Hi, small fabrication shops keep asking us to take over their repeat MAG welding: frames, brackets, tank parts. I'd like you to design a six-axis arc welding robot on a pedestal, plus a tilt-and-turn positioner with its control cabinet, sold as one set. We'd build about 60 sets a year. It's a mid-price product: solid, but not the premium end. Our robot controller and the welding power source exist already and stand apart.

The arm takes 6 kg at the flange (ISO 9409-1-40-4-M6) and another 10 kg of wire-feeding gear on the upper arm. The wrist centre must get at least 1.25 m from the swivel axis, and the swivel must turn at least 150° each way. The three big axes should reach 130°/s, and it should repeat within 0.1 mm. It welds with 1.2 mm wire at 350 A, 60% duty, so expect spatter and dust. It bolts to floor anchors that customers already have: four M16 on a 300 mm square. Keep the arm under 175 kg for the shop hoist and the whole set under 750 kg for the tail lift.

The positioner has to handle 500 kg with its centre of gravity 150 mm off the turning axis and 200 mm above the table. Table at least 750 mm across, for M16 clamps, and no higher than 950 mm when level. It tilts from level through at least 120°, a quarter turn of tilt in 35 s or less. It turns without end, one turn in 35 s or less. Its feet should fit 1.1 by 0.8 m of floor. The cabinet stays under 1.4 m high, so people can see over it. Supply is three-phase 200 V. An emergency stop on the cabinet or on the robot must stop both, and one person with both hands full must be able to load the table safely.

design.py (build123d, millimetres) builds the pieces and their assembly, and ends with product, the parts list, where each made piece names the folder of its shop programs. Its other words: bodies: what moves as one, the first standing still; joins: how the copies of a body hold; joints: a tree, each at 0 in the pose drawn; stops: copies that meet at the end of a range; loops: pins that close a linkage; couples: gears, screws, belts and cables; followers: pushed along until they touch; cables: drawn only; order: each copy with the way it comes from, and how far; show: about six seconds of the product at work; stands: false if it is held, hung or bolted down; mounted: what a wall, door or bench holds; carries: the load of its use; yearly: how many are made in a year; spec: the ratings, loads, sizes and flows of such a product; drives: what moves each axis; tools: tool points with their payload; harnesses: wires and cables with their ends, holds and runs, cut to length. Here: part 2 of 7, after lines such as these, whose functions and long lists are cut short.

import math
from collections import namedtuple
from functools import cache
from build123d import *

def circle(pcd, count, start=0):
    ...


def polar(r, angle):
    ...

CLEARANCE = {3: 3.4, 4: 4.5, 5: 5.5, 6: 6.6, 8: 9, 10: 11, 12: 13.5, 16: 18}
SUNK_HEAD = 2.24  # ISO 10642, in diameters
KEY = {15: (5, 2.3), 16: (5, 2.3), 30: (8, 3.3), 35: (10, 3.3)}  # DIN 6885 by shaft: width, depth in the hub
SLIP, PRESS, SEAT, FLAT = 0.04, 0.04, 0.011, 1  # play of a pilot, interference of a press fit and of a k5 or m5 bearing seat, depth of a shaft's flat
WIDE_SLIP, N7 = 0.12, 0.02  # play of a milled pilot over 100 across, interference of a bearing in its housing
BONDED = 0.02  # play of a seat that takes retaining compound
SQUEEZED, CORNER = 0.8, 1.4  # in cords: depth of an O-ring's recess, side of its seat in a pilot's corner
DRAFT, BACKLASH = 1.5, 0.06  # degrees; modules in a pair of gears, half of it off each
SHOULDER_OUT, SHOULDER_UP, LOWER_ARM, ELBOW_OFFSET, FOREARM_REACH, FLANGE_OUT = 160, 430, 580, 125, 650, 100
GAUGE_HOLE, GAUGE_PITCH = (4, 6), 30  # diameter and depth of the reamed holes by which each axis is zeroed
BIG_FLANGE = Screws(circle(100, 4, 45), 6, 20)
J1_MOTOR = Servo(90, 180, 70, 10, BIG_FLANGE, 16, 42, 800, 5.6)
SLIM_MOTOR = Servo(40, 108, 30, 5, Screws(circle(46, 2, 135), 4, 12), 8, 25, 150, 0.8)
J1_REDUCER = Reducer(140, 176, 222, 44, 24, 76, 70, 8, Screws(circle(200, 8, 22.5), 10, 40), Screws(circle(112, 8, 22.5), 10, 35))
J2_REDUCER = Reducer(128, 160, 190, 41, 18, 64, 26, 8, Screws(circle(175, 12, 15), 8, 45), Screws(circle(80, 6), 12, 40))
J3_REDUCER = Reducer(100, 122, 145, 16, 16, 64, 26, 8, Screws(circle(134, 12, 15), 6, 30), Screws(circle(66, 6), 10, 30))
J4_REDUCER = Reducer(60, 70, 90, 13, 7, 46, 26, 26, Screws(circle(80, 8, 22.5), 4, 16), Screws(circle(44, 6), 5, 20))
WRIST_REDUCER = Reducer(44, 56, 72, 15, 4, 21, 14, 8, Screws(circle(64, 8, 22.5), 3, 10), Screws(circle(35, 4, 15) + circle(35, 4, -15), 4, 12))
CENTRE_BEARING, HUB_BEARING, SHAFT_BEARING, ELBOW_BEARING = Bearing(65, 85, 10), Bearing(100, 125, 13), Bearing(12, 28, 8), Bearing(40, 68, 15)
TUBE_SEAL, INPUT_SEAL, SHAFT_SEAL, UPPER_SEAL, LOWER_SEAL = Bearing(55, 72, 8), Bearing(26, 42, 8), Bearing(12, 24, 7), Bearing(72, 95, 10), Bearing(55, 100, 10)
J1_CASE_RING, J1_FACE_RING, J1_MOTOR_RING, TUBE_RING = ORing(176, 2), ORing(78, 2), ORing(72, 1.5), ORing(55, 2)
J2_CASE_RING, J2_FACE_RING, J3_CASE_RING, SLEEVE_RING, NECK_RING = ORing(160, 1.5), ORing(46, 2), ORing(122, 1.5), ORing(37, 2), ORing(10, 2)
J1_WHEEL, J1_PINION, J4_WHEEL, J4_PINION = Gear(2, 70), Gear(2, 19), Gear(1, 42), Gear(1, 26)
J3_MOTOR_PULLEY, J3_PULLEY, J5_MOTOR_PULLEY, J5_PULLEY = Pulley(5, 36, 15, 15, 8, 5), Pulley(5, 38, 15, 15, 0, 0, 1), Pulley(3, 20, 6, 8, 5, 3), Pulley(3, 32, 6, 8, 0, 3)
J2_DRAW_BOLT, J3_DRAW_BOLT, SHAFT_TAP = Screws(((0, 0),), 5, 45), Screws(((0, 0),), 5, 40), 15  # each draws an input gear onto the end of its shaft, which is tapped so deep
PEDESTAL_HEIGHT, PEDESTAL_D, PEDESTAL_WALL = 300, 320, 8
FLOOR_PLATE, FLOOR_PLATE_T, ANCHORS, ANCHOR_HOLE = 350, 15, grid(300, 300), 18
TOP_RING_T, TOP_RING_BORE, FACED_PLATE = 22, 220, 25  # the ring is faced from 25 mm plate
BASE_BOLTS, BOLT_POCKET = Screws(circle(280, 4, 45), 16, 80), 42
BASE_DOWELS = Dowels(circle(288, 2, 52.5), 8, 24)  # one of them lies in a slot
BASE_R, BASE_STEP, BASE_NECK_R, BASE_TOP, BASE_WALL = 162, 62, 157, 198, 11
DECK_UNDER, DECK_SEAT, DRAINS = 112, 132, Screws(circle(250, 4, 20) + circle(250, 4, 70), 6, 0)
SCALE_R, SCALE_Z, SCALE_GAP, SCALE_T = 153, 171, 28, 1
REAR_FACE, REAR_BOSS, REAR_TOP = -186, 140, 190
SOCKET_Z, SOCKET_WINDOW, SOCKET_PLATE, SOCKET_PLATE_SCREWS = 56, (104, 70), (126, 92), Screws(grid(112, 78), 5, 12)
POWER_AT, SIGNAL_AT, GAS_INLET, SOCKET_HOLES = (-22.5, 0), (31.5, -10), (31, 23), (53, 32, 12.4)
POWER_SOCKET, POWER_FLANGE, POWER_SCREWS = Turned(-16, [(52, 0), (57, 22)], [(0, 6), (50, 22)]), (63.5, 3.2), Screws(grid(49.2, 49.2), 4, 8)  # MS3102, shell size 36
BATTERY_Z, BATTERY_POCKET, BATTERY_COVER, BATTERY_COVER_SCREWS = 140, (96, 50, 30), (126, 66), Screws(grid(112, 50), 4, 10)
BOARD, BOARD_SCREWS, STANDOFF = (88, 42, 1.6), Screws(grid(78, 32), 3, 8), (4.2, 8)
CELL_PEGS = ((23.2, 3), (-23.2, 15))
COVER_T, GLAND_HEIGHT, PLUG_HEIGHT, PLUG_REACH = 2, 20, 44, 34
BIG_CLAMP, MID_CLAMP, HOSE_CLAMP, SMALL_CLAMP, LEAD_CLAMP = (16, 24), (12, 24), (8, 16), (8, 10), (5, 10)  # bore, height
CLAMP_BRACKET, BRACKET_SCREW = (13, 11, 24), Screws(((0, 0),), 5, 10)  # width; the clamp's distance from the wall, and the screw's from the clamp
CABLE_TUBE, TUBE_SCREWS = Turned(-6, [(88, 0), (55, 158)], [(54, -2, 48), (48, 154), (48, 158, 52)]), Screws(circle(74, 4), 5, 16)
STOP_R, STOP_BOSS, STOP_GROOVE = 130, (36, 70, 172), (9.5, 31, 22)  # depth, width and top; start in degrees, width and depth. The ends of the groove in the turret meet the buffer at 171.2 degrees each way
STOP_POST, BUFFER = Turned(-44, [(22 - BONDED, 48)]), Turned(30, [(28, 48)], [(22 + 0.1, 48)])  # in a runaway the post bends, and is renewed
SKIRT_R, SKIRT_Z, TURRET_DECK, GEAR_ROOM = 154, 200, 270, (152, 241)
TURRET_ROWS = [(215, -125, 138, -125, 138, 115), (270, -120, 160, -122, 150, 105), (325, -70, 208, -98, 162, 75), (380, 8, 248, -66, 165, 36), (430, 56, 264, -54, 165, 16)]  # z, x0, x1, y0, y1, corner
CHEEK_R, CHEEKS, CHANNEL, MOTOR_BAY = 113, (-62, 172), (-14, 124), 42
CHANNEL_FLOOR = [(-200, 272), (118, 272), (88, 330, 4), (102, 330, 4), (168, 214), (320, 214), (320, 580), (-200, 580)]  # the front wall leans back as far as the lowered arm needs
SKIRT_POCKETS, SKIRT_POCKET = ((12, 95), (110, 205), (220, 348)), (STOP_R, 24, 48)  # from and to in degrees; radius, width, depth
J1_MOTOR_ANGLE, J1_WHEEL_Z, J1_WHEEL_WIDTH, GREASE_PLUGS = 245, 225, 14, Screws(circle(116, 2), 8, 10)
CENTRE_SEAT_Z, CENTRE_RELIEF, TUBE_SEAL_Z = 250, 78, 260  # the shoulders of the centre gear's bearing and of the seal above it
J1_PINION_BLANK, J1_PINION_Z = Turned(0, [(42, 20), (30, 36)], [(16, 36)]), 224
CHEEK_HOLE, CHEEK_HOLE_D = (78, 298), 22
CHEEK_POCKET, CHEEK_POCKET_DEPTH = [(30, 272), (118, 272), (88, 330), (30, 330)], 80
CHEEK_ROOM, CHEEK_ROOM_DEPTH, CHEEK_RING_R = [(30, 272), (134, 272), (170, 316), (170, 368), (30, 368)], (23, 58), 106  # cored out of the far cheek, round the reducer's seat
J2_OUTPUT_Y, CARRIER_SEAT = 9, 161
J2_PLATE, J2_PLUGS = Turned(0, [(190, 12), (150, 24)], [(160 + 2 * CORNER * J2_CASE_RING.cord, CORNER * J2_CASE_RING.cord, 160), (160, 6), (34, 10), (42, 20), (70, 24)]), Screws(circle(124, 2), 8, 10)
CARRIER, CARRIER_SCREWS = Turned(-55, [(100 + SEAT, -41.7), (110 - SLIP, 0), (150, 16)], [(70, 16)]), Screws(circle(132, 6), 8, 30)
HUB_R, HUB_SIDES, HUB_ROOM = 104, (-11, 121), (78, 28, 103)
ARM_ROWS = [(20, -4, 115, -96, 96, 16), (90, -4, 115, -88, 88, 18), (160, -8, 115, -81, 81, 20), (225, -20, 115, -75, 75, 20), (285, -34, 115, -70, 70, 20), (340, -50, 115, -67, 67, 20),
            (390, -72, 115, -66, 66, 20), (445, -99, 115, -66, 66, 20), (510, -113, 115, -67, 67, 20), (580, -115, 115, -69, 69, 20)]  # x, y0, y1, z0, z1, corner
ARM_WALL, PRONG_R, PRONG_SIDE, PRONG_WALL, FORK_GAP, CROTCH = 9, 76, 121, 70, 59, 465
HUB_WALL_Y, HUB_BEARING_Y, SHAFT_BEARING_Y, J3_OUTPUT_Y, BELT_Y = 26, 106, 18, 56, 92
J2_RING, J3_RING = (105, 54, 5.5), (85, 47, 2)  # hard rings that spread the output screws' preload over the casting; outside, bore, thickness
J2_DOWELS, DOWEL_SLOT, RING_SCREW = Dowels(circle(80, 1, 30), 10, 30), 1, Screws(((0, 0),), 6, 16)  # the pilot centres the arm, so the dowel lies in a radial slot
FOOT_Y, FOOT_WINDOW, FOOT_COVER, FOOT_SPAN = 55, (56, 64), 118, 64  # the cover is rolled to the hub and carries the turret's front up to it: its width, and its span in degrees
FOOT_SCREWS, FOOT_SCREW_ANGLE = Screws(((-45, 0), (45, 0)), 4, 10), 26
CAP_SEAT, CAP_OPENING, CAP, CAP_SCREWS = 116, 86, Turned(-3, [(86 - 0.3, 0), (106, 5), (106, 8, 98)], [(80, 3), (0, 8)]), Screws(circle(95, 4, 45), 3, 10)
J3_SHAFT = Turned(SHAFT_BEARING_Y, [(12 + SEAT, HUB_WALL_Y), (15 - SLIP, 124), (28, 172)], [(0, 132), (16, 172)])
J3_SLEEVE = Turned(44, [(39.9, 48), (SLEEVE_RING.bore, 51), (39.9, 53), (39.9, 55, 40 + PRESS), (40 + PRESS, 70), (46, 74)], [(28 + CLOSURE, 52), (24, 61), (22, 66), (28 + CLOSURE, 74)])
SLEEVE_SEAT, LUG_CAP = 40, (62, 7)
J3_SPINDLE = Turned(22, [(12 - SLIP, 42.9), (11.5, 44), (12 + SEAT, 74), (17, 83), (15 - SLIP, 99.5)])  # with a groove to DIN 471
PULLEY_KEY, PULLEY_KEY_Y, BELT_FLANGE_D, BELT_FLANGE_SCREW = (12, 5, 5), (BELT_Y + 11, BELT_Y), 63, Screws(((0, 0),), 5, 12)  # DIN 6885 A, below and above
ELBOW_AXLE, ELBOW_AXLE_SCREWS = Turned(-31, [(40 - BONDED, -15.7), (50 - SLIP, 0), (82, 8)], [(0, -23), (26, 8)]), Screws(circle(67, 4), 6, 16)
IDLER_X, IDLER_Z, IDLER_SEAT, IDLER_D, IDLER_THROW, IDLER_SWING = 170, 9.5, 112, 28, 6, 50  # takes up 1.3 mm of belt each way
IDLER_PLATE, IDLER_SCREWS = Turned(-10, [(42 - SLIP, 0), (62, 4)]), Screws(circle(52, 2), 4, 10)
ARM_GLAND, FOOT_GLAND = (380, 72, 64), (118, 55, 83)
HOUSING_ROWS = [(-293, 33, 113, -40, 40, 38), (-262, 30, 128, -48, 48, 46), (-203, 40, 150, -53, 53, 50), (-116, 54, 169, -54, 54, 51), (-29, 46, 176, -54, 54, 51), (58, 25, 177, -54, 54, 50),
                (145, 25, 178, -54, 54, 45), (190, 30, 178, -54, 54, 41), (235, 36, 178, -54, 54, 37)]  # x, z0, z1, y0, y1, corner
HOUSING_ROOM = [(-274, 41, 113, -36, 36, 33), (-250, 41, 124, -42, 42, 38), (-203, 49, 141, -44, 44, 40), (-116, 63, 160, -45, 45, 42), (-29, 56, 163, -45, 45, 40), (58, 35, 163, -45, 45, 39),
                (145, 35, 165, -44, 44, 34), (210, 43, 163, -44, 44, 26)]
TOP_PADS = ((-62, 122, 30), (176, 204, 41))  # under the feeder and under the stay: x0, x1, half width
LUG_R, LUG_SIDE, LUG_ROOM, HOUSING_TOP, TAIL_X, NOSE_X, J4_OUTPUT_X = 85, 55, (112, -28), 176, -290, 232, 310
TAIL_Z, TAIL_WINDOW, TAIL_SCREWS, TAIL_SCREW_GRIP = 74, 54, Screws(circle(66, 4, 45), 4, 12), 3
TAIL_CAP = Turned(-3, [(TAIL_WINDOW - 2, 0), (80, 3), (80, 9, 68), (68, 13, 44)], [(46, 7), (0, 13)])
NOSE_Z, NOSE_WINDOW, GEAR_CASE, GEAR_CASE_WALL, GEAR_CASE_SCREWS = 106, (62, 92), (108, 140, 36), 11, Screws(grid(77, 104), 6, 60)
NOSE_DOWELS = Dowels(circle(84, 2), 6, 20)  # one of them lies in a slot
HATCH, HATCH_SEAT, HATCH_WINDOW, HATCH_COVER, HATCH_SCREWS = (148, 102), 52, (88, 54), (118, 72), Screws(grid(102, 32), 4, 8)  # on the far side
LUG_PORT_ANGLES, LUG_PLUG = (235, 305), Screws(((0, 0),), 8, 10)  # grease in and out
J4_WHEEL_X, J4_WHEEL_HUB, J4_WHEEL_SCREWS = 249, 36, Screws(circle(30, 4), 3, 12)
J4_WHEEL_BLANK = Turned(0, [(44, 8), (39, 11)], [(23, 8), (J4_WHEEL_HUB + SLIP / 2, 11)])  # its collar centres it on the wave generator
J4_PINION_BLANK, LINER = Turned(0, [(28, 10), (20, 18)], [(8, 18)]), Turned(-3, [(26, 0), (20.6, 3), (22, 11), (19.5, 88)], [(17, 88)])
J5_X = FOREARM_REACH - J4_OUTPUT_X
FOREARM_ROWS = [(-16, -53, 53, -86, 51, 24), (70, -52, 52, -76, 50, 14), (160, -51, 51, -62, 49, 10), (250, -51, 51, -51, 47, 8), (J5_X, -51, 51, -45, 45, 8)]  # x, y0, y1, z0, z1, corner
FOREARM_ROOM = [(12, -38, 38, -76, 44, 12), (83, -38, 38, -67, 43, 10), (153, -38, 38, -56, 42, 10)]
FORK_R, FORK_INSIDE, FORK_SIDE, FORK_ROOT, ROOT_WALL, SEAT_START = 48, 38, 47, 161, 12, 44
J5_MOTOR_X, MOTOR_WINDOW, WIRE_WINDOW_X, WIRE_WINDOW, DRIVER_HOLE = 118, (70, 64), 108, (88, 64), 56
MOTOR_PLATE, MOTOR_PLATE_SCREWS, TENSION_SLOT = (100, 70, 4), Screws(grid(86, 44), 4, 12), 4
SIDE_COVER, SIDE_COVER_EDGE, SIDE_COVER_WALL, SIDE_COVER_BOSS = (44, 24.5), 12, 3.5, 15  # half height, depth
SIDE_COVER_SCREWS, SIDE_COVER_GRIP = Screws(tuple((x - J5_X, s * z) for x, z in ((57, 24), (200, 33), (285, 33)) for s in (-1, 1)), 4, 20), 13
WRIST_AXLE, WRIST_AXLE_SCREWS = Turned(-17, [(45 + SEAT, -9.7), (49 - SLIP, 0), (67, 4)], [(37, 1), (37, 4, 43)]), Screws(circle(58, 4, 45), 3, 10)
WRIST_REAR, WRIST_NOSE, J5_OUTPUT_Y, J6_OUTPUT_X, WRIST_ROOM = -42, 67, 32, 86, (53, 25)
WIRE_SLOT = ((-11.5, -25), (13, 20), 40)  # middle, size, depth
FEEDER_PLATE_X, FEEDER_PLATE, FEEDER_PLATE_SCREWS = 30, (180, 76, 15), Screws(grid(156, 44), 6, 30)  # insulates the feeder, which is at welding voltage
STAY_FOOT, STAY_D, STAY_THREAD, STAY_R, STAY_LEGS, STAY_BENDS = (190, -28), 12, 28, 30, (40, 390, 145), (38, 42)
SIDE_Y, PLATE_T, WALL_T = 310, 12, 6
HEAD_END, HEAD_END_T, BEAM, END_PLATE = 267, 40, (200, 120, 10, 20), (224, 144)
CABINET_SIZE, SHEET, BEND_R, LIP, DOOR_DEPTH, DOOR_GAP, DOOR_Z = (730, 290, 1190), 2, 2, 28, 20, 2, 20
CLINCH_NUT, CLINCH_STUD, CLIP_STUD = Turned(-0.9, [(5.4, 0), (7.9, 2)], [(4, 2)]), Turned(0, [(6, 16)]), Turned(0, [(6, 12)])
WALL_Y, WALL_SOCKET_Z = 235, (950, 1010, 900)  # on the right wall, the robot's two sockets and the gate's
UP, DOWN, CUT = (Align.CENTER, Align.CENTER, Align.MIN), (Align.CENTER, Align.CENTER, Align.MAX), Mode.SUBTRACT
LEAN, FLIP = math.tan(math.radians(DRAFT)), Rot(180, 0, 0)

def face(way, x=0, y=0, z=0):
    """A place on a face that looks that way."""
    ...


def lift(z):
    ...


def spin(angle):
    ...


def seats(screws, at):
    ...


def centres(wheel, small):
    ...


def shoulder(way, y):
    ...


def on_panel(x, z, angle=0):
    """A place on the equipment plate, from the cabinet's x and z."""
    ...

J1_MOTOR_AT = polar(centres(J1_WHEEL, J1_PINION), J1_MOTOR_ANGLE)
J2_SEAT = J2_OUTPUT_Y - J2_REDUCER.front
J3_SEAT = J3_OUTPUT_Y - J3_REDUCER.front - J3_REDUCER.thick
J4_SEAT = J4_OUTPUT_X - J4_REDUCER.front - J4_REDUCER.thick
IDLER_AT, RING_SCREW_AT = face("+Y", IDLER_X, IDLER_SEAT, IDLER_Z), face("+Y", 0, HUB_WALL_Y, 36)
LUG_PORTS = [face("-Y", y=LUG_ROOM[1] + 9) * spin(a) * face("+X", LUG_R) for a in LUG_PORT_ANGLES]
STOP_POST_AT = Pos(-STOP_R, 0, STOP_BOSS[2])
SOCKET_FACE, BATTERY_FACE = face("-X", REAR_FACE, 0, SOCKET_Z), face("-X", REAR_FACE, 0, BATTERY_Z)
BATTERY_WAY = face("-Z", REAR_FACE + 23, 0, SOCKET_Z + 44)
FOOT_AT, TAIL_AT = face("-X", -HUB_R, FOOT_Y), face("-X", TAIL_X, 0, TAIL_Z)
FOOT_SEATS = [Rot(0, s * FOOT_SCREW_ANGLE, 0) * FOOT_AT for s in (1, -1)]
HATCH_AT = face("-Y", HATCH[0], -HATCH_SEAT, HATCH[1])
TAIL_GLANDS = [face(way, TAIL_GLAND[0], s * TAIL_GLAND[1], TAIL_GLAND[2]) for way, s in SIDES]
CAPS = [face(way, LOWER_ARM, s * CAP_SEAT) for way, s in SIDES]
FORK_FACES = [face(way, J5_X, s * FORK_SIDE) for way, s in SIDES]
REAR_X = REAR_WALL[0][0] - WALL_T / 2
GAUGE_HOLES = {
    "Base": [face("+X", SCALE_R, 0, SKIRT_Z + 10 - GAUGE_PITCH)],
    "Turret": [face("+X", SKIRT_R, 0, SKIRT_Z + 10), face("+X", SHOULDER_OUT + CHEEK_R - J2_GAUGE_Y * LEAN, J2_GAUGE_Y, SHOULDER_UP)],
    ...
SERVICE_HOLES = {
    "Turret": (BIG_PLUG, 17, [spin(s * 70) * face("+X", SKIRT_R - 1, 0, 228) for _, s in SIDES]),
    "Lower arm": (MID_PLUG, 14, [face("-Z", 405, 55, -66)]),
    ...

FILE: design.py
# Harness clamps, each on an M6 stud with its ring along x
BASE_CLAMP = face("-Z", -92, 0, DECK_UNDER)
TURRET_CLAMP = Pos(-42, 42, TURRET_DECK) * spin(135)
DECK_CLAMPS = [Pos(x, y, CHANNEL_FLOOR[0][1]) * spin(a) for x, y, a in ((-80, -18, -20), (28, -28, -10))]
BASE_EARTH, PANEL_EARTH = face("-Z", -88, 28, DECK_UNDER), on_panel(80, 710)
SHELL_EARTH, DOOR_EARTH = face("-X", CABINET_SIZE[0] - SHEET, WALL_Y, 730), face("+Y", 600, SHEET, 740)
HOUSING_CLAMP = face("-Z", 30, 0, HOUSING_ROOM[4][2] - 1)
FOREARM_CLAMP = face("-Y", 190, -FORK_SIDE)
# The brackets of the clamps just past J4 and J5; the wires pass along z
ROOT_BRACKET, WRIST_BRACKET = face("+X", ROOT_WALL) * spin(-90), face("-X", WRIST_REAR, WIRE_SLOT[0][0], -27.5)
BRACKET_LINE = [(SMALL_CLAMP[1] + COVER_T / 2, CLAMP_BRACKET[1] + 7), (SMALL_CLAMP[1] + COVER_T / 2, COVER_T / 2), (CLAMP_BRACKET[2] + 6, COVER_T / 2)]
BRACKET_CLAMP, BRACKET_FOOT = face("-X", SMALL_CLAMP[1], 0, CLAMP_BRACKET[1]) * spin(90), Pos(CLAMP_BRACKET[2])
FEEDER_CLAMP = Pos(-61, -26, FEEDER_PLATE[2])
BEAM_CLAMPS = [face("-Z", x, y, -BEAM[1] / 2) * spin(a) for x, y, a in ((-50, -240, 0), (-50, -190, 0))]
WALL_CLAMPS = [face("+X", REAR_X + WALL_T, y, 540) * spin(90) for y in (-280, -245)]
GROMMET_AT = (150, -62)


def bore(at, d, depth):
    """A hole from that place (or those places) into the face."""
    with Locations(*(at if isinstance(at, list) else [at])):
        Cylinder(d / 2, depth, align=DOWN, mode=CUT)


def spotface(at, d, height):
    """A round seat at that place, cleared of all that stands over it."""
    with Locations(*(at if isinstance(at, list) else [at])):
        Cylinder(d / 2, height, align=UP, mode=CUT)


def boss(at, d, height):
    with Locations(*(at if isinstance(at, list) else [at])):
        Cylinder(d / 2, height, align=UP)


def block(at, w, h, height, mode=Mode.ADD):
    with Locations(at):
        Box(w, h, height, align=UP, mode=mode)


def lead_in(at, d, size=0.8):
    with Locations(at):
        Cone(d / 2 - 0.2, d / 2 + size, size + 0.2, align=DOWN, mode=CUT)


def ring_corner(at, ring):
    """The lead-in of a pilot, wide enough to squeeze an O-ring against spigot and flange."""
    lead_in(at, ring.bore, CORNER * ring.cord)


def ring_recess(at, ring):
    bore(at, ring.bore + 2 * ring.cord, SQUEEZED * ring.cord)


def clear(screws, at, depth):
    bore(seats(screws, at), CLEARANCE[screws.m], depth)


def tap(screws, at, depth):
    bore(seats(screws, at), screws.m, depth)


def countersink(screws, at):
    with Locations(*seats(screws, at)):
        CounterSinkHole(CLEARANCE[screws.m] / 2, SUNK_HEAD * screws.m / 2, counter_sink_angle=90)


def dowel_holes(dowels, at, spare=0):
    bore(seats(dowels, at), dowels.d, dowels.length / 2 + spare)


def slot_place(dowels, at):
    """Where the first dowel stands, with x along its radius."""
    x, y = dowels.points[0]
    return at * Pos(x, y) * spin(math.degrees(math.atan2(y, x)))


def dowel_slot(dowels, at, depth):
    with BuildSketch(Plane(slot_place(dowels, at))) as outline:
        SlotCenterToCenter(DOWEL_SLOT, dowels.d)
    extrude(outline.sketch, -depth, mode=CUT)


def jig_holes(places, d, depth):
    """Blind reamed holes, which end in the drill's point."""
    for at in places:
        revolved([(0, 1), (0, -depth - 0.3 * d), (d / 2, -depth), (d / 2, 1)], at, CUT)


def gauge_holes(name):
    jig_holes(GAUGE_HOLES[name], *GAUGE_HOLE)


def service_holes(name):
    plug, depth, places = SERVICE_HOLES[name]
    bore([at * lift(2) for at in places], plug.m, depth + 2)


def slab(at, w, h, height, corner, mode=Mode.ADD):
    """A rounded rectangle that stands on the face, or with a negative height goes into it."""
    with BuildSketch(Plane(at)) as outline:
        RectangleRounded(w, h, corner)
    extrude(outline.sketch, height, mode=mode)


def prism(at, corners, height, mode=Mode.ADD):
    """An outline of (x, y) or (x, y, corner radius) that stands on the face."""
    with BuildSketch(Plane(at)) as outline:
        Polygon(*[c[:2] for c in corners], align=None)
        for x, y, r in (c for c in corners if len(c) > 2 and c[2]):
            fillet(outline.vertices().sort_by_distance((x, y, 0))[0], r)
    extrude(outline.sketch, height, dir=Plane(at).z_dir, mode=mode)


def hexagon(at, flats, height, mode=Mode.ADD):
    prism(at, circle(flats / math.cos(math.pi / 6), 6), height, mode)


def revolved(corners, at=Pos(), mode=Mode.ADD):
    """A body of revolution about z from (r, z) or (r, z, corner radius)."""
    with BuildSketch(Plane(at * Plane.XZ.location)) as half:
        Polygon(*[c[:2] for c in corners], align=None)
        for r, z, corner in (c for c in corners if len(c) > 2):
            fillet(half.vertices().sort_by_distance((r, z, 0))[0], corner)
    revolve(half.sketch, Axis(at.position, Plane(at).z_dir), mode=mode)


def outline_of(steps, edge):
    """Half the section of a stepped round body, with a lead-in chamfer on each square outside corner."""
    def run(rows):
        points, z = [], steps.start
        for d, to, *end in rows:
            points += [(d / 2, z), ((end[0] if end else d) / 2, to)]
            z = to
        return points
    outside = run(steps.outside)
    loop = outside + (run(steps.inside) or [(0, steps.start), (0, outside[-1][1])])[::-1]
    loop = [Vector(p) for k, p in enumerate(loop) if p != loop[k - 1]]
    corners = []
    for a, b, c in zip(loop[-1:] + loop, loop, loop[1:] + loop[:1]):
        u, v = b - a, c - b
        broken = edge and b.X > 0 and u.normalized().cross(v.normalized()).Z > 0.99 and min(u.length, v.length) > 2.4 * edge
        corners += [b - u.normalized() * edge, b + v.normalized() * edge] if broken else [b]
    return [(p.X, p.Y) for p in corners]


def turned(steps, edge=0.5, at=Pos(), mode=Mode.ADD):
    revolved(outline_of(steps, edge), at, mode)


def lofted(plane, rows, mode=Mode.ADD, lean=LEAN):
    """A smooth body through rounded sections (place, u0, u1, v0, v1, corner), drafted from the parting at v = 0."""
    sections = []
    for place, u0, u1, v0, v1, corner in rows:
        with BuildSketch(plane.offset(place)) as section:
            if lean:
                Polygon((u1, 0), (u1 - lean * v1, v1), (u0 + lean * v1, v1), (u0, 0), (u0 - lean * v0, v0), (u1 + lean * v0, v0), align=None)
                fillet([v for v in section.vertices() if abs(v.Y) > 1], corner)
            else:
                with Locations(((u0 + u1) / 2, (v0 + v1) / 2)):
                    RectangleRounded(u1 - u0, v1 - v0, corner)
        sections.append(section.sketch.face())
    loft(sections, mode=mode)


def drum(at, r, sides, corner):
    """A joint's barrel with rounded rims, its ends drafted from the parting through its axis."""
    (a, b), far, drop, parting = sides, 2 * r, 2 * r * LEAN, Plane(at * face("+Y"))
    with BuildPart(mode=Mode.PRIVATE) as barrel:
        boss(at * lift(a - drop), 2 * r, b - a + 2 * drop)
        prism(at * face("+X", -far), [(-far, a - drop), (far, a + drop), (far, b - drop), (-far, b + drop)], 2 * far, Mode.INTERSECT)
        fillet(barrel.edges().filter_by(GeomType.ELLIPSE), corner)
        split(bisect_by=parting)
        mirror(about=parting)
    add(barrel.part)


def bent_strip(at, line, t, inner_r, width):
    """Sheet of thickness t along a middle line, with a bend at each corner."""
    points = [Vector(p) for p in line]
    ways = [(b - a).normalized() for a, b in zip(points, points[1:])]
    edges = {1: [], -1: []}
    for p, u, v in zip(points, ways[:1] + ways, ways + ways[-1:]):
        turn = u.cross(v).Z
        for s in edges:
            q = p + Vector(-(u + v).Y, (u + v).X) * (s * t / 2 / (1 + u.dot(v)))
            edges[s].append((q.X, q.Y, 0 if abs(turn) < 1e-6 else inner_r + t * (s * turn < 0)))
    prism(at, edges[-1] + edges[1][::-1], width)


def wrapped(wheels, by, mode=Mode.ADD):
    """Sketches the area inside a band that runs anticlockwise round wheels (x, y, radius; negative outside the band), grown by so much; gives its straight runs."""
    normals = [math.degrees(math.atan2(b[1] - a[1], b[0] - a[0]) - math.acos((a[2] - b[2]) / math.dist(a[:2], b[:2]))) for a, b in zip(wheels, wheels[1:] + wheels[:1])]
    bends = [[Vector(x, y) + polar(r + by, a + f * ((b - a) % 360 - 360 * (r < 0))) for f in (0, 0.5, 1)] for (x, y, r), a, b in zip(wheels, normals[-1:] + normals, normals)]
    runs = [Edge.make_line(a[2], b[0]) for a, b in zip(bends, bends[1:] + bends[:1])]
    make_face(runs + [Edge.make_three_point_arc(*bend) for bend in bends], mode)
    return runs


def cut_teeth(gear, z0, z1, span=(0, 360)):
    """The gaps of a 20 degree involute gear, with a tooth on +x."""
    m, n = gear
    pitch_r, pressure = m * n / 2, math.radians(20)
    base_r, root_r, tip_r = pitch_r * math.cos(pressure), pitch_r - 1.25 * m, pitch_r + 1.1 * m

    def flank(r, side):
        roll = math.acos(min(base_r / r, 1))
        return polar(r, side * math.degrees((math.pi + BACKLASH) / 2 / n + math.tan(roll) - roll - math.tan(pressure) + pressure))
    start_r = max(base_r, root_r)
    with BuildSketch() as gap:
        with BuildLine():
            for side in (1, -1):
                Spline(*[flank(start_r + (tip_r - start_r) * f, side) for f in (0, 0.1, 0.3, 0.6, 1)])
                if start_r > root_r:
                    Line(flank(root_r, side), flank(start_r, side))
            ThreePointArc(flank(root_r, 1), (root_r, 0), flank(root_r, -1))
            ThreePointArc(flank(tip_r, 1), (tip_r, 0), flank(tip_r, -1))
        make_face()
        if start_r > root_r + 0.5 * m:
            fillet([v for v in gap.vertices() if math.hypot(v.X, v.Y) < root_r + 0.01], 0.5 * m)
    angles = [(k + 0.5) * 360 / n for k in range(n)]
    extrude([lift(z0) * spin(a) * gap.sketch.face() for a in angles if span[0] < a < span[1]], z1 - z0, dir=(0, 0, 1), mode=CUT)


def keyway(d, z0, z1):
    block(Pos((d / 2 + KEY[d][1]) / 2, 0, z0), d / 2 + KEY[d][1], KEY[d][0], z1 - z0, CUT)


def key(d, z0, z1):
    block(Pos((d / 2 + KEY[d][1]) / 2 - 0.1, 0, z0), d / 2 + KEY[d][1] - 0.2, KEY[d][0], z1 - z0)


def key_seat(z):
    """Where a pulley's key lies in its shaft, with the key's length along x."""
    return face("+X", J3_PULLEY.bore / 2 + KEY[J3_PULLEY.bore][1] - 0.3 - PULLEY_KEY[2], 0, z) * spin(90)


def key_shape(at, mode=Mode.ADD):
    with BuildSketch(Plane(at)) as outline:
        SlotOverall(*PULLEY_KEY[:2])
    extrude(outline.sketch, PULLEY_KEY[2], mode=mode)


def shaft_flat(d, z0, z1):
    block(Pos(d - FLAT, 0, z0), d, d, z1 - z0, CUT)


def d_socket(d, z0, z1):
    """A bore with a flat, for a shaft with one."""
    with BuildSketch(Plane.XY.offset(z0)) as hole:
        Circle(d / 2 + 0.01)
        with Locations((d - FLAT + 0.01, 0)):
            Rectangle(d, d, mode=CUT)
    extrude(hole.sketch, z1 - z0, mode=CUT)


def lathe_piece(steps, screws=None, edge=0.5):
    with BuildPart() as piece:
        turned(steps, edge)
        if screws:
            clear(screws, lift(steps.outside[-1][1]), steps.outside[-1][1] - steps.start)
    return piece.part


def pinion(blank, gear, screw):
    """Teeth, a hub, a keyway and a set screw across it."""
    (_, width), (hub, length), d = *blank.outside, blank.inside[0][0]
    with BuildPart() as piece:
        turned(blank)
        cut_teeth(gear, 0, width)
        if d in KEY:
            keyway(d, 0, length)
        bore(face("+X", hub / 2, 0, (width + length) / 2), screw, hub / 2)
    return piece.part


def cover_plate(size, screws, holes=(), corner=8):
    with BuildPart() as cover:
        slab(Pos(), *size, COVER_T, corner)
        clear(screws, lift(COVER_T), COVER_T)
        for (x, y), d in holes:
            bore(Pos(x, y, COVER_T), d, COVER_T)
    return cover.part


# ---------------------------------------------------------------- pedestal and base

def make_floor_plate():
    with BuildPart() as plate:
        slab(Pos(), FLOOR_PLATE, FLOOR_PLATE, FLOOR_PLATE_T, 6)
        bore([Pos(x, y, FLOOR_PLATE_T) for x, y in ANCHORS], ANCHOR_HOLE, FLOOR_PLATE_T)
        bore(lift(FLOOR_PLATE_T), TOP_RING_BORE, FLOOR_PLATE_T)  # lets the inside be painted
    return plate.part


def make_pedestal_tube():
    length = PEDESTAL_HEIGHT - FLOOR_PLATE_T - TOP_RING_T
    with BuildPart() as tube:
        boss(Pos(), PEDESTAL_D, length)
        bore(lift(length), PEDESTAL_D - 2 * PEDESTAL_WALL, length)
    return tube.part


def make_pedestal_ring():
    with BuildPart() as ring:
        boss(Pos(), 2 * BASE_R, TOP_RING_T)
        bore(lift(TOP_RING_T), TOP_RING_BORE, TOP_RING_T)
        tap(BASE_BOLTS, lift(TOP_RING_T), TOP_RING_T)
        jig_holes(seats(BASE_DOWELS, lift(TOP_RING_T)), BASE_DOWELS.d, BASE_DOWELS.length / 2)
    return ring.part


@cache
def base_room():
    """Under the deck, with a column left for each bolt."""
    low, inner = -3, BASE_NECK_R - BASE_WALL
    with BuildPart() as room:
        revolved([(0, low), (inner + 3, low), (inner - 1, DECK_UNDER - 2, 8), (0, DECK_UNDER - 2)])
        lofted(Plane.XY, [(low, REAR_FACE + 12, -100, -52, 52, 8), (SOCKET_Z + 44, REAR_FACE + 15, -103, -49, 49, 8)], lean=0)
        for x, y in BASE_BOLTS.points:
            r, w = math.hypot(x, y), BOLT_POCKET / 2
            lofted(Plane(spin(math.degrees(math.atan2(y, x)))), [(low, r - 22, r + 30, -w - 7, w + 7, 14), (DECK_UNDER, r - 26, r + 30, -w - 11, w + 11, 14)], CUT, lean=0)
    return room.part


@cache
def base_casting():
    """The base as it leaves the sand, with 3 mm of stock under its foot and on its rim."""
    low, high, inner = -3, BASE_TOP + 3, BASE_NECK_R - BASE_WALL
    with BuildPart() as base:
        revolved([(0, low), (BASE_R, low), (BASE_R - 1.5, BASE_STEP + 2, 2), (BASE_NECK_R + 0.5, BASE_STEP + 8, 4), (BASE_NECK_R - 2.5, high), (0, high)])
        lofted(Plane.XY, [(low, REAR_FACE - 6, -100, -REAR_BOSS / 2 - 4, REAR_BOSS / 2 + 4, 8), (REAR_TOP + 2, REAR_FACE - 2, -100, -REAR_BOSS / 2, REAR_BOSS / 2, 8)], lean=0)
        add(base_room(), mode=CUT)
        revolved([(0, DECK_SEAT + 3), (80, DECK_SEAT + 3), (92, DECK_SEAT - 8, 6), (inner - 3, DECK_SEAT - 8, 8), (inner - 1, high), (0, high)], mode=CUT)
        for x, y in BASE_BOLTS.points:  # the pocket over each bolt's head
            at = spin(math.degrees(math.atan2(y, x)))
            r, w = math.hypot(x, y), BOLT_POCKET / 2
            lofted(Plane(at), [(DECK_UNDER + 4, r - 27, r + 11, -w - 14, w + 14, 8), (high, r - 25, r + 10, -w - 11, w + 11, 8)], lean=0)
            lofted(Plane(at), [(BASE_STEP + 2, r - 15, r + 50, -w, w, 15), (high, r - 18, r + 50, -w - 3, w + 3, 17)], CUT, lean=0)
        r, w, top = STOP_BOSS[0] / 2, STOP_BOSS[1] / 2, STOP_BOSS[2] + 2
        lofted(Plane(Pos(-STOP_R)), [(DECK_UNDER + 4, -r - 17, r + 1.5, -w - 1.5, w + 1.5, 17), (top, -r - 15, r, -w, w, 16)], lean=0)
    return base.part

def make_base():
    with BuildPart() as base:
        add(base_casting())
        bore(Pos(), 500, 5)
        spotface(lift(BASE_TOP), 400, 5)
        revolved([(SCALE_R, SCALE_Z), (SCALE_R + 8, SCALE_Z), (SCALE_R + 8, BASE_TOP), (SCALE_R, BASE_TOP)], mode=CUT)
        block(face("-X", REAR_FACE, 0, 100), 200, 240, 10, CUT)
        spotface(lift(DECK_SEAT), J1_REDUCER.output, 5)
        lead_in(lift(DECK_SEAT + 3), J1_REDUCER.output)
        ring_recess(lift(DECK_SEAT), J1_FACE_RING)
        under = face("-Z", z=DECK_UNDER)
        spotface(under, J1_REDUCER.output, 5)
        bore(under, CABLE_TUBE.outside[1][0] + SLIP, 30)
        ring_corner(under, TUBE_RING)
        clear(J1_REDUCER.output_screws, under, 30)
        tap(TUBE_SCREWS, under, 14)
        clear(DRAINS, lift(DECK_SEAT), 30)
        spotface([BASE_CLAMP, BASE_EARTH], 22, 5)
        bore([BASE_CLAMP, BASE_EARTH], 6, 12)
        spotface(seats(BASE_BOLTS, lift(BASE_STEP)), 27, 3)
        clear(BASE_BOLTS, lift(BASE_STEP), BASE_STEP)
        slab(SOCKET_FACE, *SOCKET_WINDOW, -24, 9, CUT)
        tap(SOCKET_PLATE_SCREWS, SOCKET_FACE, 14)
        slab(BATTERY_FACE, *BATTERY_POCKET[:2], -BATTERY_POCKET[2], 7, CUT)
        tap(BATTERY_COVER_SCREWS, BATTERY_FACE, 12)
        bore(BATTERY_WAY, 12, 20)
        spotface(STOP_POST_AT, 26, 2)
        bore(STOP_POST_AT, STOP_POST.outside[0][0] + BONDED, -STOP_POST.start)
        dowel_holes(BASE_DOWELS, lift(BASE_DOWELS.length / 2 + 2), 2)
        dowel_slot(BASE_DOWELS, lift(BASE_DOWELS.length / 2 + 2), BASE_DOWELS.length / 2 + 2)
        gauge_holes("Base")
    return base.part


def make_swivel_scale():
    with BuildPart() as scale_band:
        boss(Pos(), 2 * (SCALE_R + SCALE_T), BASE_TOP - SCALE_Z)
        spotface(Pos(), 2 * SCALE_R, BASE_TOP - SCALE_Z)
        prism(Pos(), [(0, 0), polar(200, -SCALE_GAP / 2), polar(200, SCALE_GAP / 2)], BASE_TOP - SCALE_Z, CUT)
    return scale_band.part


def make_socket_plate():
    nuts = [((POWER_AT[0] + x, POWER_AT[1] + y), CLINCH_NUT.outside[0][0]) for x, y in POWER_SCREWS.points]
    return cover_plate(SOCKET_PLATE, SOCKET_PLATE_SCREWS, [*zip((POWER_AT, SIGNAL_AT, GAS_INLET), SOCKET_HOLES), *nuts])


def make_battery_cover():
    return cover_plate(BATTERY_COVER, BATTERY_COVER_SCREWS, [(p, STANDOFF[0]) for p in BOARD_SCREWS.points])


def make_battery_board():
    with BuildPart() as board:
        Box(*BOARD, align=UP)
        bore(seats(BOARD_SCREWS, lift(BOARD[2])), 3.2, BOARD[2])
        bore([Pos(x, y, BOARD[2]) for x, y in CELL_PEGS], 2.6, BOARD[2])
    return board.part


def make_cable_tube():
    return lathe_piece(CABLE_TUBE, TUBE_SCREWS)


def make_stop_post():
    return lathe_piece(STOP_POST, edge=1)


# ---------------------------------------------------------------- turret

@cache
def turret_skin():
    with BuildPart() as skin:
        revolved([(0, SKIRT_Z), (SKIRT_R, SKIRT_Z), (SKIRT_R - 2, TURRET_DECK + 4, 12), (0, TURRET_DECK + 26)])
        lofted(Plane.XY, TURRET_ROWS)
        far, near = ((CHEEK_R - abs(y) * LEAN, y, 12) for y in CHEEKS)
        revolved([(0, CHEEKS[0]), far, (CHEEK_R, 0), near, (0, CHEEKS[1])], shoulder("+Y", 0))
    return skin.part


@cache
def turret_channel():
    """Where the lower arm swings, and the bay of the swivel motor."""
    with BuildPart() as room:
        prism(face("-Y", y=CHANNEL[1]), CHANNEL_FLOOR, CHANNEL[1] - CHANNEL[0])
        prism(lift(CHANNEL_FLOOR[0][1]), [(-200, -170), (MOTOR_BAY, -170), (MOTOR_BAY, 0), (-200, 0)], 160)
        prism(face("-Y"), CHEEK_POCKET, CHEEK_POCKET_DEPTH)
        near, far = CHEEK_ROOM_DEPTH
        with BuildSketch(Plane(face("-Y", y=-near))):
            Polygon(*CHEEK_ROOM, align=None)
            with Locations((SHOULDER_OUT, SHOULDER_UP)):
                Circle(CHEEK_RING_R, mode=CUT)
        extrude(amount=far - near)
    return room.part


@cache
def skirt_pockets():
    r, width, depth = SKIRT_POCKET
    with BuildPart() as pockets:
        with BuildSketch(Plane.XY.offset(SKIRT_Z - 10)):
            for start, end in SKIRT_POCKETS:
                SlotArc(Edge.make_circle(r, start_angle=start, end_angle=end), width)
        extrude(amount=depth + 10)
        fillet(pockets.edges().group_by(Axis.Z)[-1], 6)
    return pockets.part


def make_turret():
    under, motor = face("-Z", z=SKIRT_Z), Pos(*J1_MOTOR_AT, TURRET_DECK)
    far, near = shoulder("-Y", J2_SEAT), shoulder("+Y", CARRIER_SEAT)
    with BuildPart() as turret:
        add(turret_skin())
        add(turret_channel(), mode=CUT)
        add(skirt_pockets(), mode=CUT)
        bore(under, J1_REDUCER.body + WIDE_SLIP, 10)
        ring_corner(under, J1_CASE_RING)
        bore(under, GEAR_ROOM[0], GEAR_ROOM[1] - SKIRT_Z)
        bore(under, CENTRE_BEARING.outside + BONDED, CENTRE_SEAT_Z - SKIRT_Z)
        lead_in(face("-Z", z=GEAR_ROOM[1]), CENTRE_BEARING.outside + BONDED)
        bore(under, CENTRE_RELIEF, TUBE_SEAL_Z - TUBE_SEAL.width - SKIRT_Z)
        bore(under, TUBE_SEAL.outside, TUBE_SEAL_Z - SKIRT_Z)
        bore(under, TUBE_SEAL.bore + 3, 80)
        tap(J1_REDUCER.case_screws, under, 20.5)
        tap(GREASE_PLUGS, lift(TURRET_DECK + 2), 35)
        spotface(motor, 124, 4)
        bore(motor, J1_MOTOR.spigot, 5)
        ring_recess(motor, J1_MOTOR_RING)
        bore(motor, 46, TURRET_DECK - J1_PINION_Z + 1)
        tap(BIG_FLANGE, motor, 15)
        spotface(TURRET_CLAMP, 22, 4)
        bore([TURRET_CLAMP, *DECK_CLAMPS], 6, 12)
        spotface(far, J2_REDUCER.flange + 1, 90)
        bore(far, J2_REDUCER.body, 20)
        lead_in(far, J2_REDUCER.body)
        tap(J2_REDUCER.case_screws, far, 20)
        spotface(near, CARRIER.outside[2][0] + 1, 20)
        bore(near, CARRIER.outside[1][0] + WIDE_SLIP, 40)
        lead_in(near, CARRIER.outside[1][0] + WIDE_SLIP)
        tap(CARRIER_SCREWS, near, 20)
        bore(face("+Y", CHEEK_HOLE[0], 200, CHEEK_HOLE[1]), CHEEK_HOLE_D, 400)
        start, width, depth = STOP_GROOVE
        with BuildSketch(Plane.XY.offset(SKIRT_Z)):
            SlotArc(Edge.make_circle(STOP_R, start_angle=start, end_angle=360 - start), width)
        extrude(amount=depth, mode=CUT)
        gauge_holes("Turret")
        service_holes("Turret")
    return turret.part


def make_j1_pinion():
    return pinion(J1_PINION_BLANK, J1_PINION, 5)


def make_j2_motor_plate():
    with BuildPart() as plate:
        turned(J2_PLATE)
        clear(J2_REDUCER.case_screws, lift(J2_PLATE.outside[0][1]), 12)
        tap(BIG_FLANGE, lift(J2_PLATE.outside[1][1]), 14)
        tap(J2_PLUGS, lift(J2_PLATE.outside[1][1]), 18)
    return plate.part


def make_j3_motor_carrier():
    top = lift(CARRIER.outside[-1][1])
    with BuildPart() as carrier:
        turned(CARRIER, 0.8)
        clear(CARRIER_SCREWS, top, 16)
        tap(BIG_FLANGE, top, 14)
    return carrier.part


# ---------------------------------------------------------------- lower arm

@cache
def lower_arm_skin():
    with BuildPart() as skin:
        lofted(Plane.YZ, ARM_ROWS)
        drum(face("+Y"), HUB_R, HUB_SIDES, 7)
        drum(face("+Y", LOWER_ARM), PRONG_R, (-PRONG_SIDE, PRONG_SIDE), 12)
    return skin.part


@cache
def fork_gap():
    with BuildPart() as gap:
        slab(Pos(CROTCH + 130, 0, -100), 260, 2 * FORK_GAP, 200, 14)
        spotface(face("+Y", LOWER_ARM, J3_OUTPUT_Y - 2), J3_REDUCER.output + 2, 10)  # pad for the reducer, with its stock
    return gap.part


@cache
def lower_arm_room():
    w, (r, y0, y1) = ARM_WALL, HUB_ROOM
    slants = [math.hypot(1, (b[1] - a[1]) / (b[0] - a[0])) for a, b in zip(ARM_ROWS[:1] + ARM_ROWS, ARM_ROWS[1:] + ARM_ROWS[-1:])]
    with BuildPart() as room:
        lofted(Plane.YZ, [(x, a + w * s, b - w, c + w, d - w, corner - 6) for (x, a, b, c, d, corner), s in zip(ARM_ROWS, slants)][1:])
        drum(face("+Y", LOWER_ARM), PRONG_R - 12, (-PRONG_SIDE + 12, PRONG_SIDE - 12), 6)
        slab(Pos(CROTCH + 130 - w, 0, -100), 260, 2 * PRONG_WALL + 4, 200, 22, CUT)
        prism(face("-Y", y=y1), [(0, -r + 6), (120, -r + 16), (120, r - 16), (0, r - 6)], y1 - y0)
        boss(face("+Y", y=y0), 2 * r, y1 - y0)
    return room.part


def make_lower_arm():
    with BuildPart() as arm:
        add(lower_arm_skin())
        add(fork_gap(), mode=CUT)
        add(lower_arm_room(), mode=CUT)
        slab(FOOT_AT * lift(1), *FOOT_WINDOW, -36, 11, CUT)
        for at in FOOT_SEATS:
            tap(FOOT_SCREWS, at * lift(1), 13)
        output = face("-Y", y=J2_OUTPUT_Y)
        spotface(output * lift(3), J2_REDUCER.body + 4, 30)
        spotface(output, J2_REDUCER.output, 5)
        lead_in(output * lift(3), J2_REDUCER.output)
        ring_recess(output, J2_FACE_RING)
        clear(J2_REDUCER.output_screws, output, 24)
        dowel_slot(J2_DOWELS, face("+Y", y=HUB_WALL_Y), HUB_WALL_Y - J2_OUTPUT_Y)
        wall = face("+Y", y=HUB_WALL_Y)
        spotface(wall, J2_RING[0] + 1, 4)
        bore(wall, SHAFT_BEARING.outside + BONDED, SHAFT_BEARING.width)
        lead_in(wall, SHAFT_BEARING.outside + BONDED, 0.5)
        bore(wall, SHAFT_BEARING.outside - 6, SHAFT_BEARING.width + 2)
        tap(RING_SCREW, RING_SCREW_AT, 13.5)
        spotface(face("+Y", y=HUB_BEARING_Y), HUB_BEARING.outside - N7, 20)
        bore(face("+Y", y=HUB_BEARING_Y), HUB_BEARING.outside - 8, 6)
        spotface(face("-Y", LOWER_ARM, J3_OUTPUT_Y), J3_REDUCER.output + 4, 3)
        for cap in CAPS:
            spotface(cap, CAP.outside[1][0] + 1, 8)
            bore(cap, CAP_OPENING, CAP_SEAT - PRONG_WALL)
            tap(CAP_SCREWS, cap, 14)
        near, far = face("+Y", LOWER_ARM, PRONG_WALL), face("-Y", LOWER_ARM, -PRONG_WALL)
        bore(near, SLEEVE_SEAT, 16)
        clear(J3_REDUCER.output_screws, near, 16)
        bore(far, ELBOW_AXLE.outside[1][0] + SLIP, 14)
        tap(ELBOW_AXLE_SCREWS, far, 14)
        spotface(IDLER_AT, IDLER_PLATE.outside[1][0] + 1, 6)
        bore(IDLER_AT, IDLER_PLATE.outside[0][0] + SLIP, 10)
        tap(IDLER_SCREWS, IDLER_AT, 10)
        for at in (Pos(*ARM_GLAND), Pos(*FOOT_GLAND)):
            spotface(at, 38, 8)
            bore(at, 25, 12)
        gauge_holes("Lower arm")
        service_holes("Lower arm")
    return arm.part


def washer_ring(size, screws, holes=()):
    outside, inside, t = size
    with BuildPart() as ring:
        boss(Pos(), outside, t)
        clear(screws, lift(t), t)
        for (x, y), d in (((0, 0), inside), *holes):
            bore(Pos(x, y, t), d, t)
    return ring.part


def make_j2_washer_ring():
    """It covers the dowel, and one small screw keeps it in place until the output screws are in."""
    return washer_ring(J2_RING, J2_REDUCER.output_screws, [((0, -RING_SCREW_AT.position.Z), CLEARANCE[RING_SCREW.m])])


def make_j3_washer_ring():
    return washer_ring(J3_RING, J3_REDUCER.output_screws)


def make_foot_cover():
    """About the shoulder axis, like the arm."""
    edge = face("+Y", y=FOOT_Y - FOOT_COVER / 2)
    with BuildPart() as cover:
        boss(edge, 2 * (HUB_R + COVER_T), FOOT_COVER)
        spotface(edge, 2 * HUB_R, FOOT_COVER)
        prism(edge, [(0, 0), polar(200, 180 - FOOT_SPAN / 2), polar(200, 180 + FOOT_SPAN / 2)], FOOT_COVER, Mode.INTERSECT)
        for at in FOOT_SEATS:
            clear(FOOT_SCREWS, at * lift(COVER_T), COVER_T + 1)
    return cover.part


def make_elbow_cap():
    with BuildPart() as cap:
        turned(CAP)
        clear(CAP_SCREWS, lift(8), 8)
        spotface(seats(CAP_SCREWS, lift(4)), 6.5, 4)
    return cap.part


def make_j3_drive_shaft():
    d, top = J3_SHAFT.outside[-1]
    with BuildPart() as shaft:
        turned(J3_SHAFT)
        key_shape(key_seat(PULLEY_KEY_Y[0]), CUT)
        slab(face("+X", d / 2, 0, top - 16), KEY[16][0], 46, -8, 2.4, CUT)  # takes the motor's key
    return shaft.part


def make_j3_bearing_sleeve():
    return lathe_piece(J3_SLEEVE, edge=0.7)


def make_j3_input_shaft():
    with BuildPart() as shaft:
        turned(J3_SPINDLE)
        shaft_flat(SHAFT_BEARING.bore, J3_SPINDLE.start, J3_SLEEVE.start - 1.6)
        key_shape(key_seat(PULLEY_KEY_Y[1]), CUT)
        tap(BELT_FLANGE_SCREW, lift(J3_SPINDLE.outside[-1][1]), 13)
        tap(J3_DRAW_BOLT, face("-Z", z=J3_SPINDLE.start), SHAFT_TAP)
    return shaft.part


def make_belt_flange():
    """Holds the upper pulley on its shaft, and comes off to let the belt slide on."""
    with BuildPart() as flange:
        boss(Pos(), BELT_FLANGE_D, COVER_T)
        clear(BELT_FLANGE_SCREW, lift(COVER_T), COVER_T)
    return flange.part


def make_elbow_axle():
    return lathe_piece(ELBOW_AXLE, ELBOW_AXLE_SCREWS)


def make_idler_plate():
    with BuildPart() as plate:
        turned(IDLER_PLATE)
        bore(Pos(IDLER_THROW, 0, 4), 8, 14)
        with BuildSketch():  # turning the plate in its slots tightens the belt
            for angle in (0, 180):
                SlotArc(Edge.make_circle(IDLER_SCREWS.points[0][0], start_angle=angle - IDLER_SWING, end_angle=angle + IDLER_SWING), CLEARANCE[4])
        extrude(amount=4, mode=CUT)
    return plate.part


# ---------------------------------------------------------------- elbow housing

ACROSS = Plane((0, 0, 0), x_dir=(0, 0, 1), z_dir=(1, 0, 0))


@cache
def housing_skin():
    with BuildPart() as skin:
        lofted(ACROSS, HOUSING_ROWS)
        for x0, x1, half in TOP_PADS:
            with BuildSketch(Plane.XZ) as pad:
                with Locations(((x0 + x1) / 2, HOUSING_TOP - 12)):
                    RectangleRounded(x1 - x0, 30, 6)
            extrude(pad.sketch, half, both=True, taper=DRAFT)
        revolved([(0, -LUG_SIDE), (LUG_R - 1.5, -LUG_SIDE, 5), (LUG_R, 0), (LUG_R - 1.5, LUG_SIDE, 5), (0, LUG_SIDE)], face("+Y"))
    return skin.part


@cache
def housing_room():
    with BuildPart() as room:
        lofted(ACROSS, HOUSING_ROOM)
        bore(face("+Y", y=60), 2 * LUG_R - 10, 120)
    return room.part


def make_elbow_housing():
    seat, nose, top = face("+Y", y=J3_SEAT), face("+X", NOSE_X, 0, NOSE_Z), Pos(FEEDER_PLATE_X, 0, HOUSING_TOP)
    with BuildPart() as housing:
        add(housing_skin())
        add(housing_room(), mode=CUT)
        spotface(face("+Y", y=LUG_ROOM[1]), LUG_ROOM[0], 90)
        spotface(seat, J3_REDUCER.flange + 1, 40)
        bore(seat, J3_REDUCER.body, 34)
        ring_corner(seat, J3_CASE_RING)
        tap(J3_REDUCER.case_screws, seat, 19)
        bore(face("-Y", y=-LUG_SIDE), ELBOW_BEARING.outside - N7, ELBOW_BEARING.width + 1)
        lead_in(face("-Y", y=-LUG_SIDE), ELBOW_BEARING.outside)
        bore(face("-Y", y=-LUG_SIDE), LUG_CAP[0] - 3, 30)
        bore(face("+Y", y=LUG_ROOM[1]), *LUG_CAP)
        bore(LUG_PORTS, LUG_PLUG.m, 15)
        bore(LUG_PORTS, 6.8, 31)
        block(top, 500, 120, 10, CUT)
        for machined in (nose, TAIL_AT):
            block(machined, 120, 160, 10, CUT)
        tap(FEEDER_PLATE_SCREWS, top, 18)
        bore(Pos(*STAY_FOOT, HOUSING_TOP), STAY_D, 20)
        bore(HOUSING_CLAMP * lift(2), 6, 20)
        slab(nose, *NOSE_WINDOW, -24, 11, CUT)
        tap(GEAR_CASE_SCREWS, nose, 17)
        jig_holes(seats(NOSE_DOWELS, nose), NOSE_DOWELS.d, NOSE_DOWELS.length / 2)
        gauge_holes("Elbow housing")
        service_holes("Elbow housing")
        bore(TAIL_AT, TAIL_WINDOW, 20)
        tap(TAIL_SCREWS, TAIL_AT, 12)
        slab(HATCH_AT, HATCH_COVER[0] + 1, HATCH_COVER[1] + 1, 5, 26.5, CUT)
        slab(HATCH_AT, *HATCH_WINDOW, -10, 18, CUT)
        tap(HATCH_SCREWS, HATCH_AT, 10)
        for at, m in zip(TAIL_GLANDS, (25, 20)):
            spotface(at, 38, 5)
            bore(at, m, 10)
    return housing.part


def make_tail_cover():
    with BuildPart() as cover:
        turned(TAIL_CAP)
        clear(TAIL_SCREWS, lift(TAIL_SCREW_GRIP), TAIL_SCREW_GRIP)
        spotface(seats(TAIL_SCREWS, lift(TAIL_SCREW_GRIP)), 8, 10)
    return cover.part


def make_hatch_cover():
    return cover_plate(HATCH_COVER, HATCH_SCREWS, corner=26)


def make_j4_gear_case():
    """About the roll axis, from the housing's nose forward."""
    length, middle = J4_SEAT - NOSE_X, Pos(0, NOSE_Z - ELBOW_OFFSET)
    motor = face("-Z", y=-centres(J4_WHEEL, J4_PINION))
    with BuildPart() as case:
        slab(middle, *GEAR_CASE[:2], length, GEAR_CASE[2])
        bore(lift(length), J4_REDUCER.body, length - GEAR_CASE_WALL)
        lead_in(lift(length), J4_REDUCER.body)
        tap(J4_REDUCER.case_screws, lift(length), 13)
        clear(GEAR_CASE_SCREWS, middle * lift(length), length)
        bore(seats(GEAR_CASE_SCREWS, middle * lift(length)), 11, 10)
        bore(face("-Z"), LINER.outside[2][0], GEAR_CASE_WALL)
        bore(motor, SLIM_MOTOR.spigot, 28)
        tap(SLIM_MOTOR.screws, motor, GEAR_CASE_WALL)
        dowel_holes(NOSE_DOWELS, middle * FLIP, 2)
        dowel_slot(NOSE_DOWELS, middle * FLIP, NOSE_DOWELS.length / 2 + 2)
        gauge_holes("J4 gear case")
    return case.part


def make_j4_wheel():
    with BuildPart() as wheel:
        turned(J4_WHEEL_BLANK, 0.3)
        cut_teeth(J4_WHEEL, 0, 8)
        clear(J4_WHEEL_SCREWS, lift(8), 8)
    return wheel.part


def make_j4_pinion():
    return pinion(J4_PINION_BLANK, J4_PINION, 4)


def make_cable_liner():
    return lathe_piece(LINER, edge=0.4)


# ---------------------------------------------------------------- forearm and wrist

@cache
def forearm_skin():
    with BuildPart() as skin:
        lofted(Plane.YZ, FOREARM_ROWS)
        drum(face("+Y", J5_X), FORK_R, (-FORK_SIDE - 6, FORK_SIDE + 6), 3)
    return skin.part


@cache
def forearm_room():
    with BuildPart() as room:
        lofted(Plane.YZ, FOREARM_ROOM)
    return room.part

def make_forearm():
    near, far = FORK_FACES
    motor, root = face("+Y", J5_MOTOR_X, FORK_SIDE), face("-X")
    with BuildPart() as forearm:
        add(forearm_skin())
        add(forearm_room(), mode=CUT)
        slab(Pos(FORK_ROOT + 150, 0, -80), 300, 2 * FORK_INSIDE, 160, 11, CUT)
        for side in FORK_FACES:
            block(side, 2 * (J5_X - SEAT_START), 200, 10, CUT)
            tap(SIDE_COVER_SCREWS, side, 12)
        spotface(root * lift(3), J4_REDUCER.flange + 3, 20)
        spotface(root, J4_REDUCER.output, 5)
        lead_in(root * lift(3), J4_REDUCER.output)
        bore(root, 22, 16)
        clear(J4_REDUCER.output_screws, root, 16)
        tap(BRACKET_SCREW, ROOT_BRACKET * BRACKET_FOOT, ROOT_WALL)
        bore(face("+X", FORK_ROOT + 1), DRIVER_HOLE, 12)
        slab(motor, *MOTOR_WINDOW, -12, 7, CUT)
        slab(motor * Pos(-MOTOR_WINDOW[0] / 2), 16, 32, -12, 7, CUT)  # lets the motor's sockets pass
        tap(MOTOR_PLATE_SCREWS, motor, 12)
        slab(face("-Y", WIRE_WINDOW_X, -FORK_SIDE), *WIRE_WINDOW, -12, 7, CUT)
        bore(near, WRIST_REDUCER.body, 10)
        lead_in(near, WRIST_REDUCER.body, 0.5)
        tap(WRIST_REDUCER.case_screws, near, 10)
        bore(far, WRIST_AXLE.outside[1][0] + SLIP, 10)
        lead_in(far, WRIST_AXLE.outside[1][0] + SLIP, 0.5)
        tap(WRIST_AXLE_SCREWS, far, 10)
        bore(FOREARM_CLAMP, 6, 10)
        gauge_holes("Forearm")
        service_holes("Forearm")
    return forearm.part


def make_clamp_bracket():
    width = CLAMP_BRACKET[0]
    with BuildPart() as bracket:
        bent_strip(face("-Y", y=width / 2), BRACKET_LINE, COVER_T, BEND_R, width)
        bore(BRACKET_CLAMP, CLEARANCE[6], COVER_T)
        clear(BRACKET_SCREW, BRACKET_FOOT * lift(COVER_T), COVER_T)
    return bracket.part


def side_cover_hull(inset, start, mode=Mode.ADD):
    """The cover's drafted outside, or so much further in, from that height up."""
    half, depth = SIDE_COVER
    with BuildPart(mode=Mode.PRIVATE) as hull:
        with BuildSketch(Plane.XY.offset(start)) as outline:
            Rectangle(J5_X - SEAT_START - 1 - inset, 2 * (half - inset), align=(Align.MAX, Align.CENTER))
            fillet(outline.vertices().group_by(Axis.X)[0], 20 - inset)
            Circle(half - inset)
        extrude(outline.sketch, depth - inset - start, taper=DRAFT)
        fillet(hull.edges().group_by(Axis.Z)[-1], SIDE_COVER_EDGE - inset)
    add(hull.part, mode=mode)


@cache
def side_cover_casting():
    """With 2 mm of stock on its joint face."""
    low, depth = -2, SIDE_COVER[1]
    with BuildPart() as casting:
        side_cover_hull(0, low)
        side_cover_hull(SIDE_COVER_WALL, low, CUT)
        for x, y in SIDE_COVER_SCREWS.points:  # each boss runs out into the nearest wall
            with BuildSketch(Plane.XY.offset(depth)) as pad:
                SlotCenterPoint((x - 10, y) if abs(y) < 30 else (x, y + math.copysign(10, y)), (x, y), SIDE_COVER_BOSS + 1)
            extrude(pad.sketch, low - depth, taper=DRAFT)
        side_cover_hull(0, low, Mode.INTERSECT)
    return casting.part
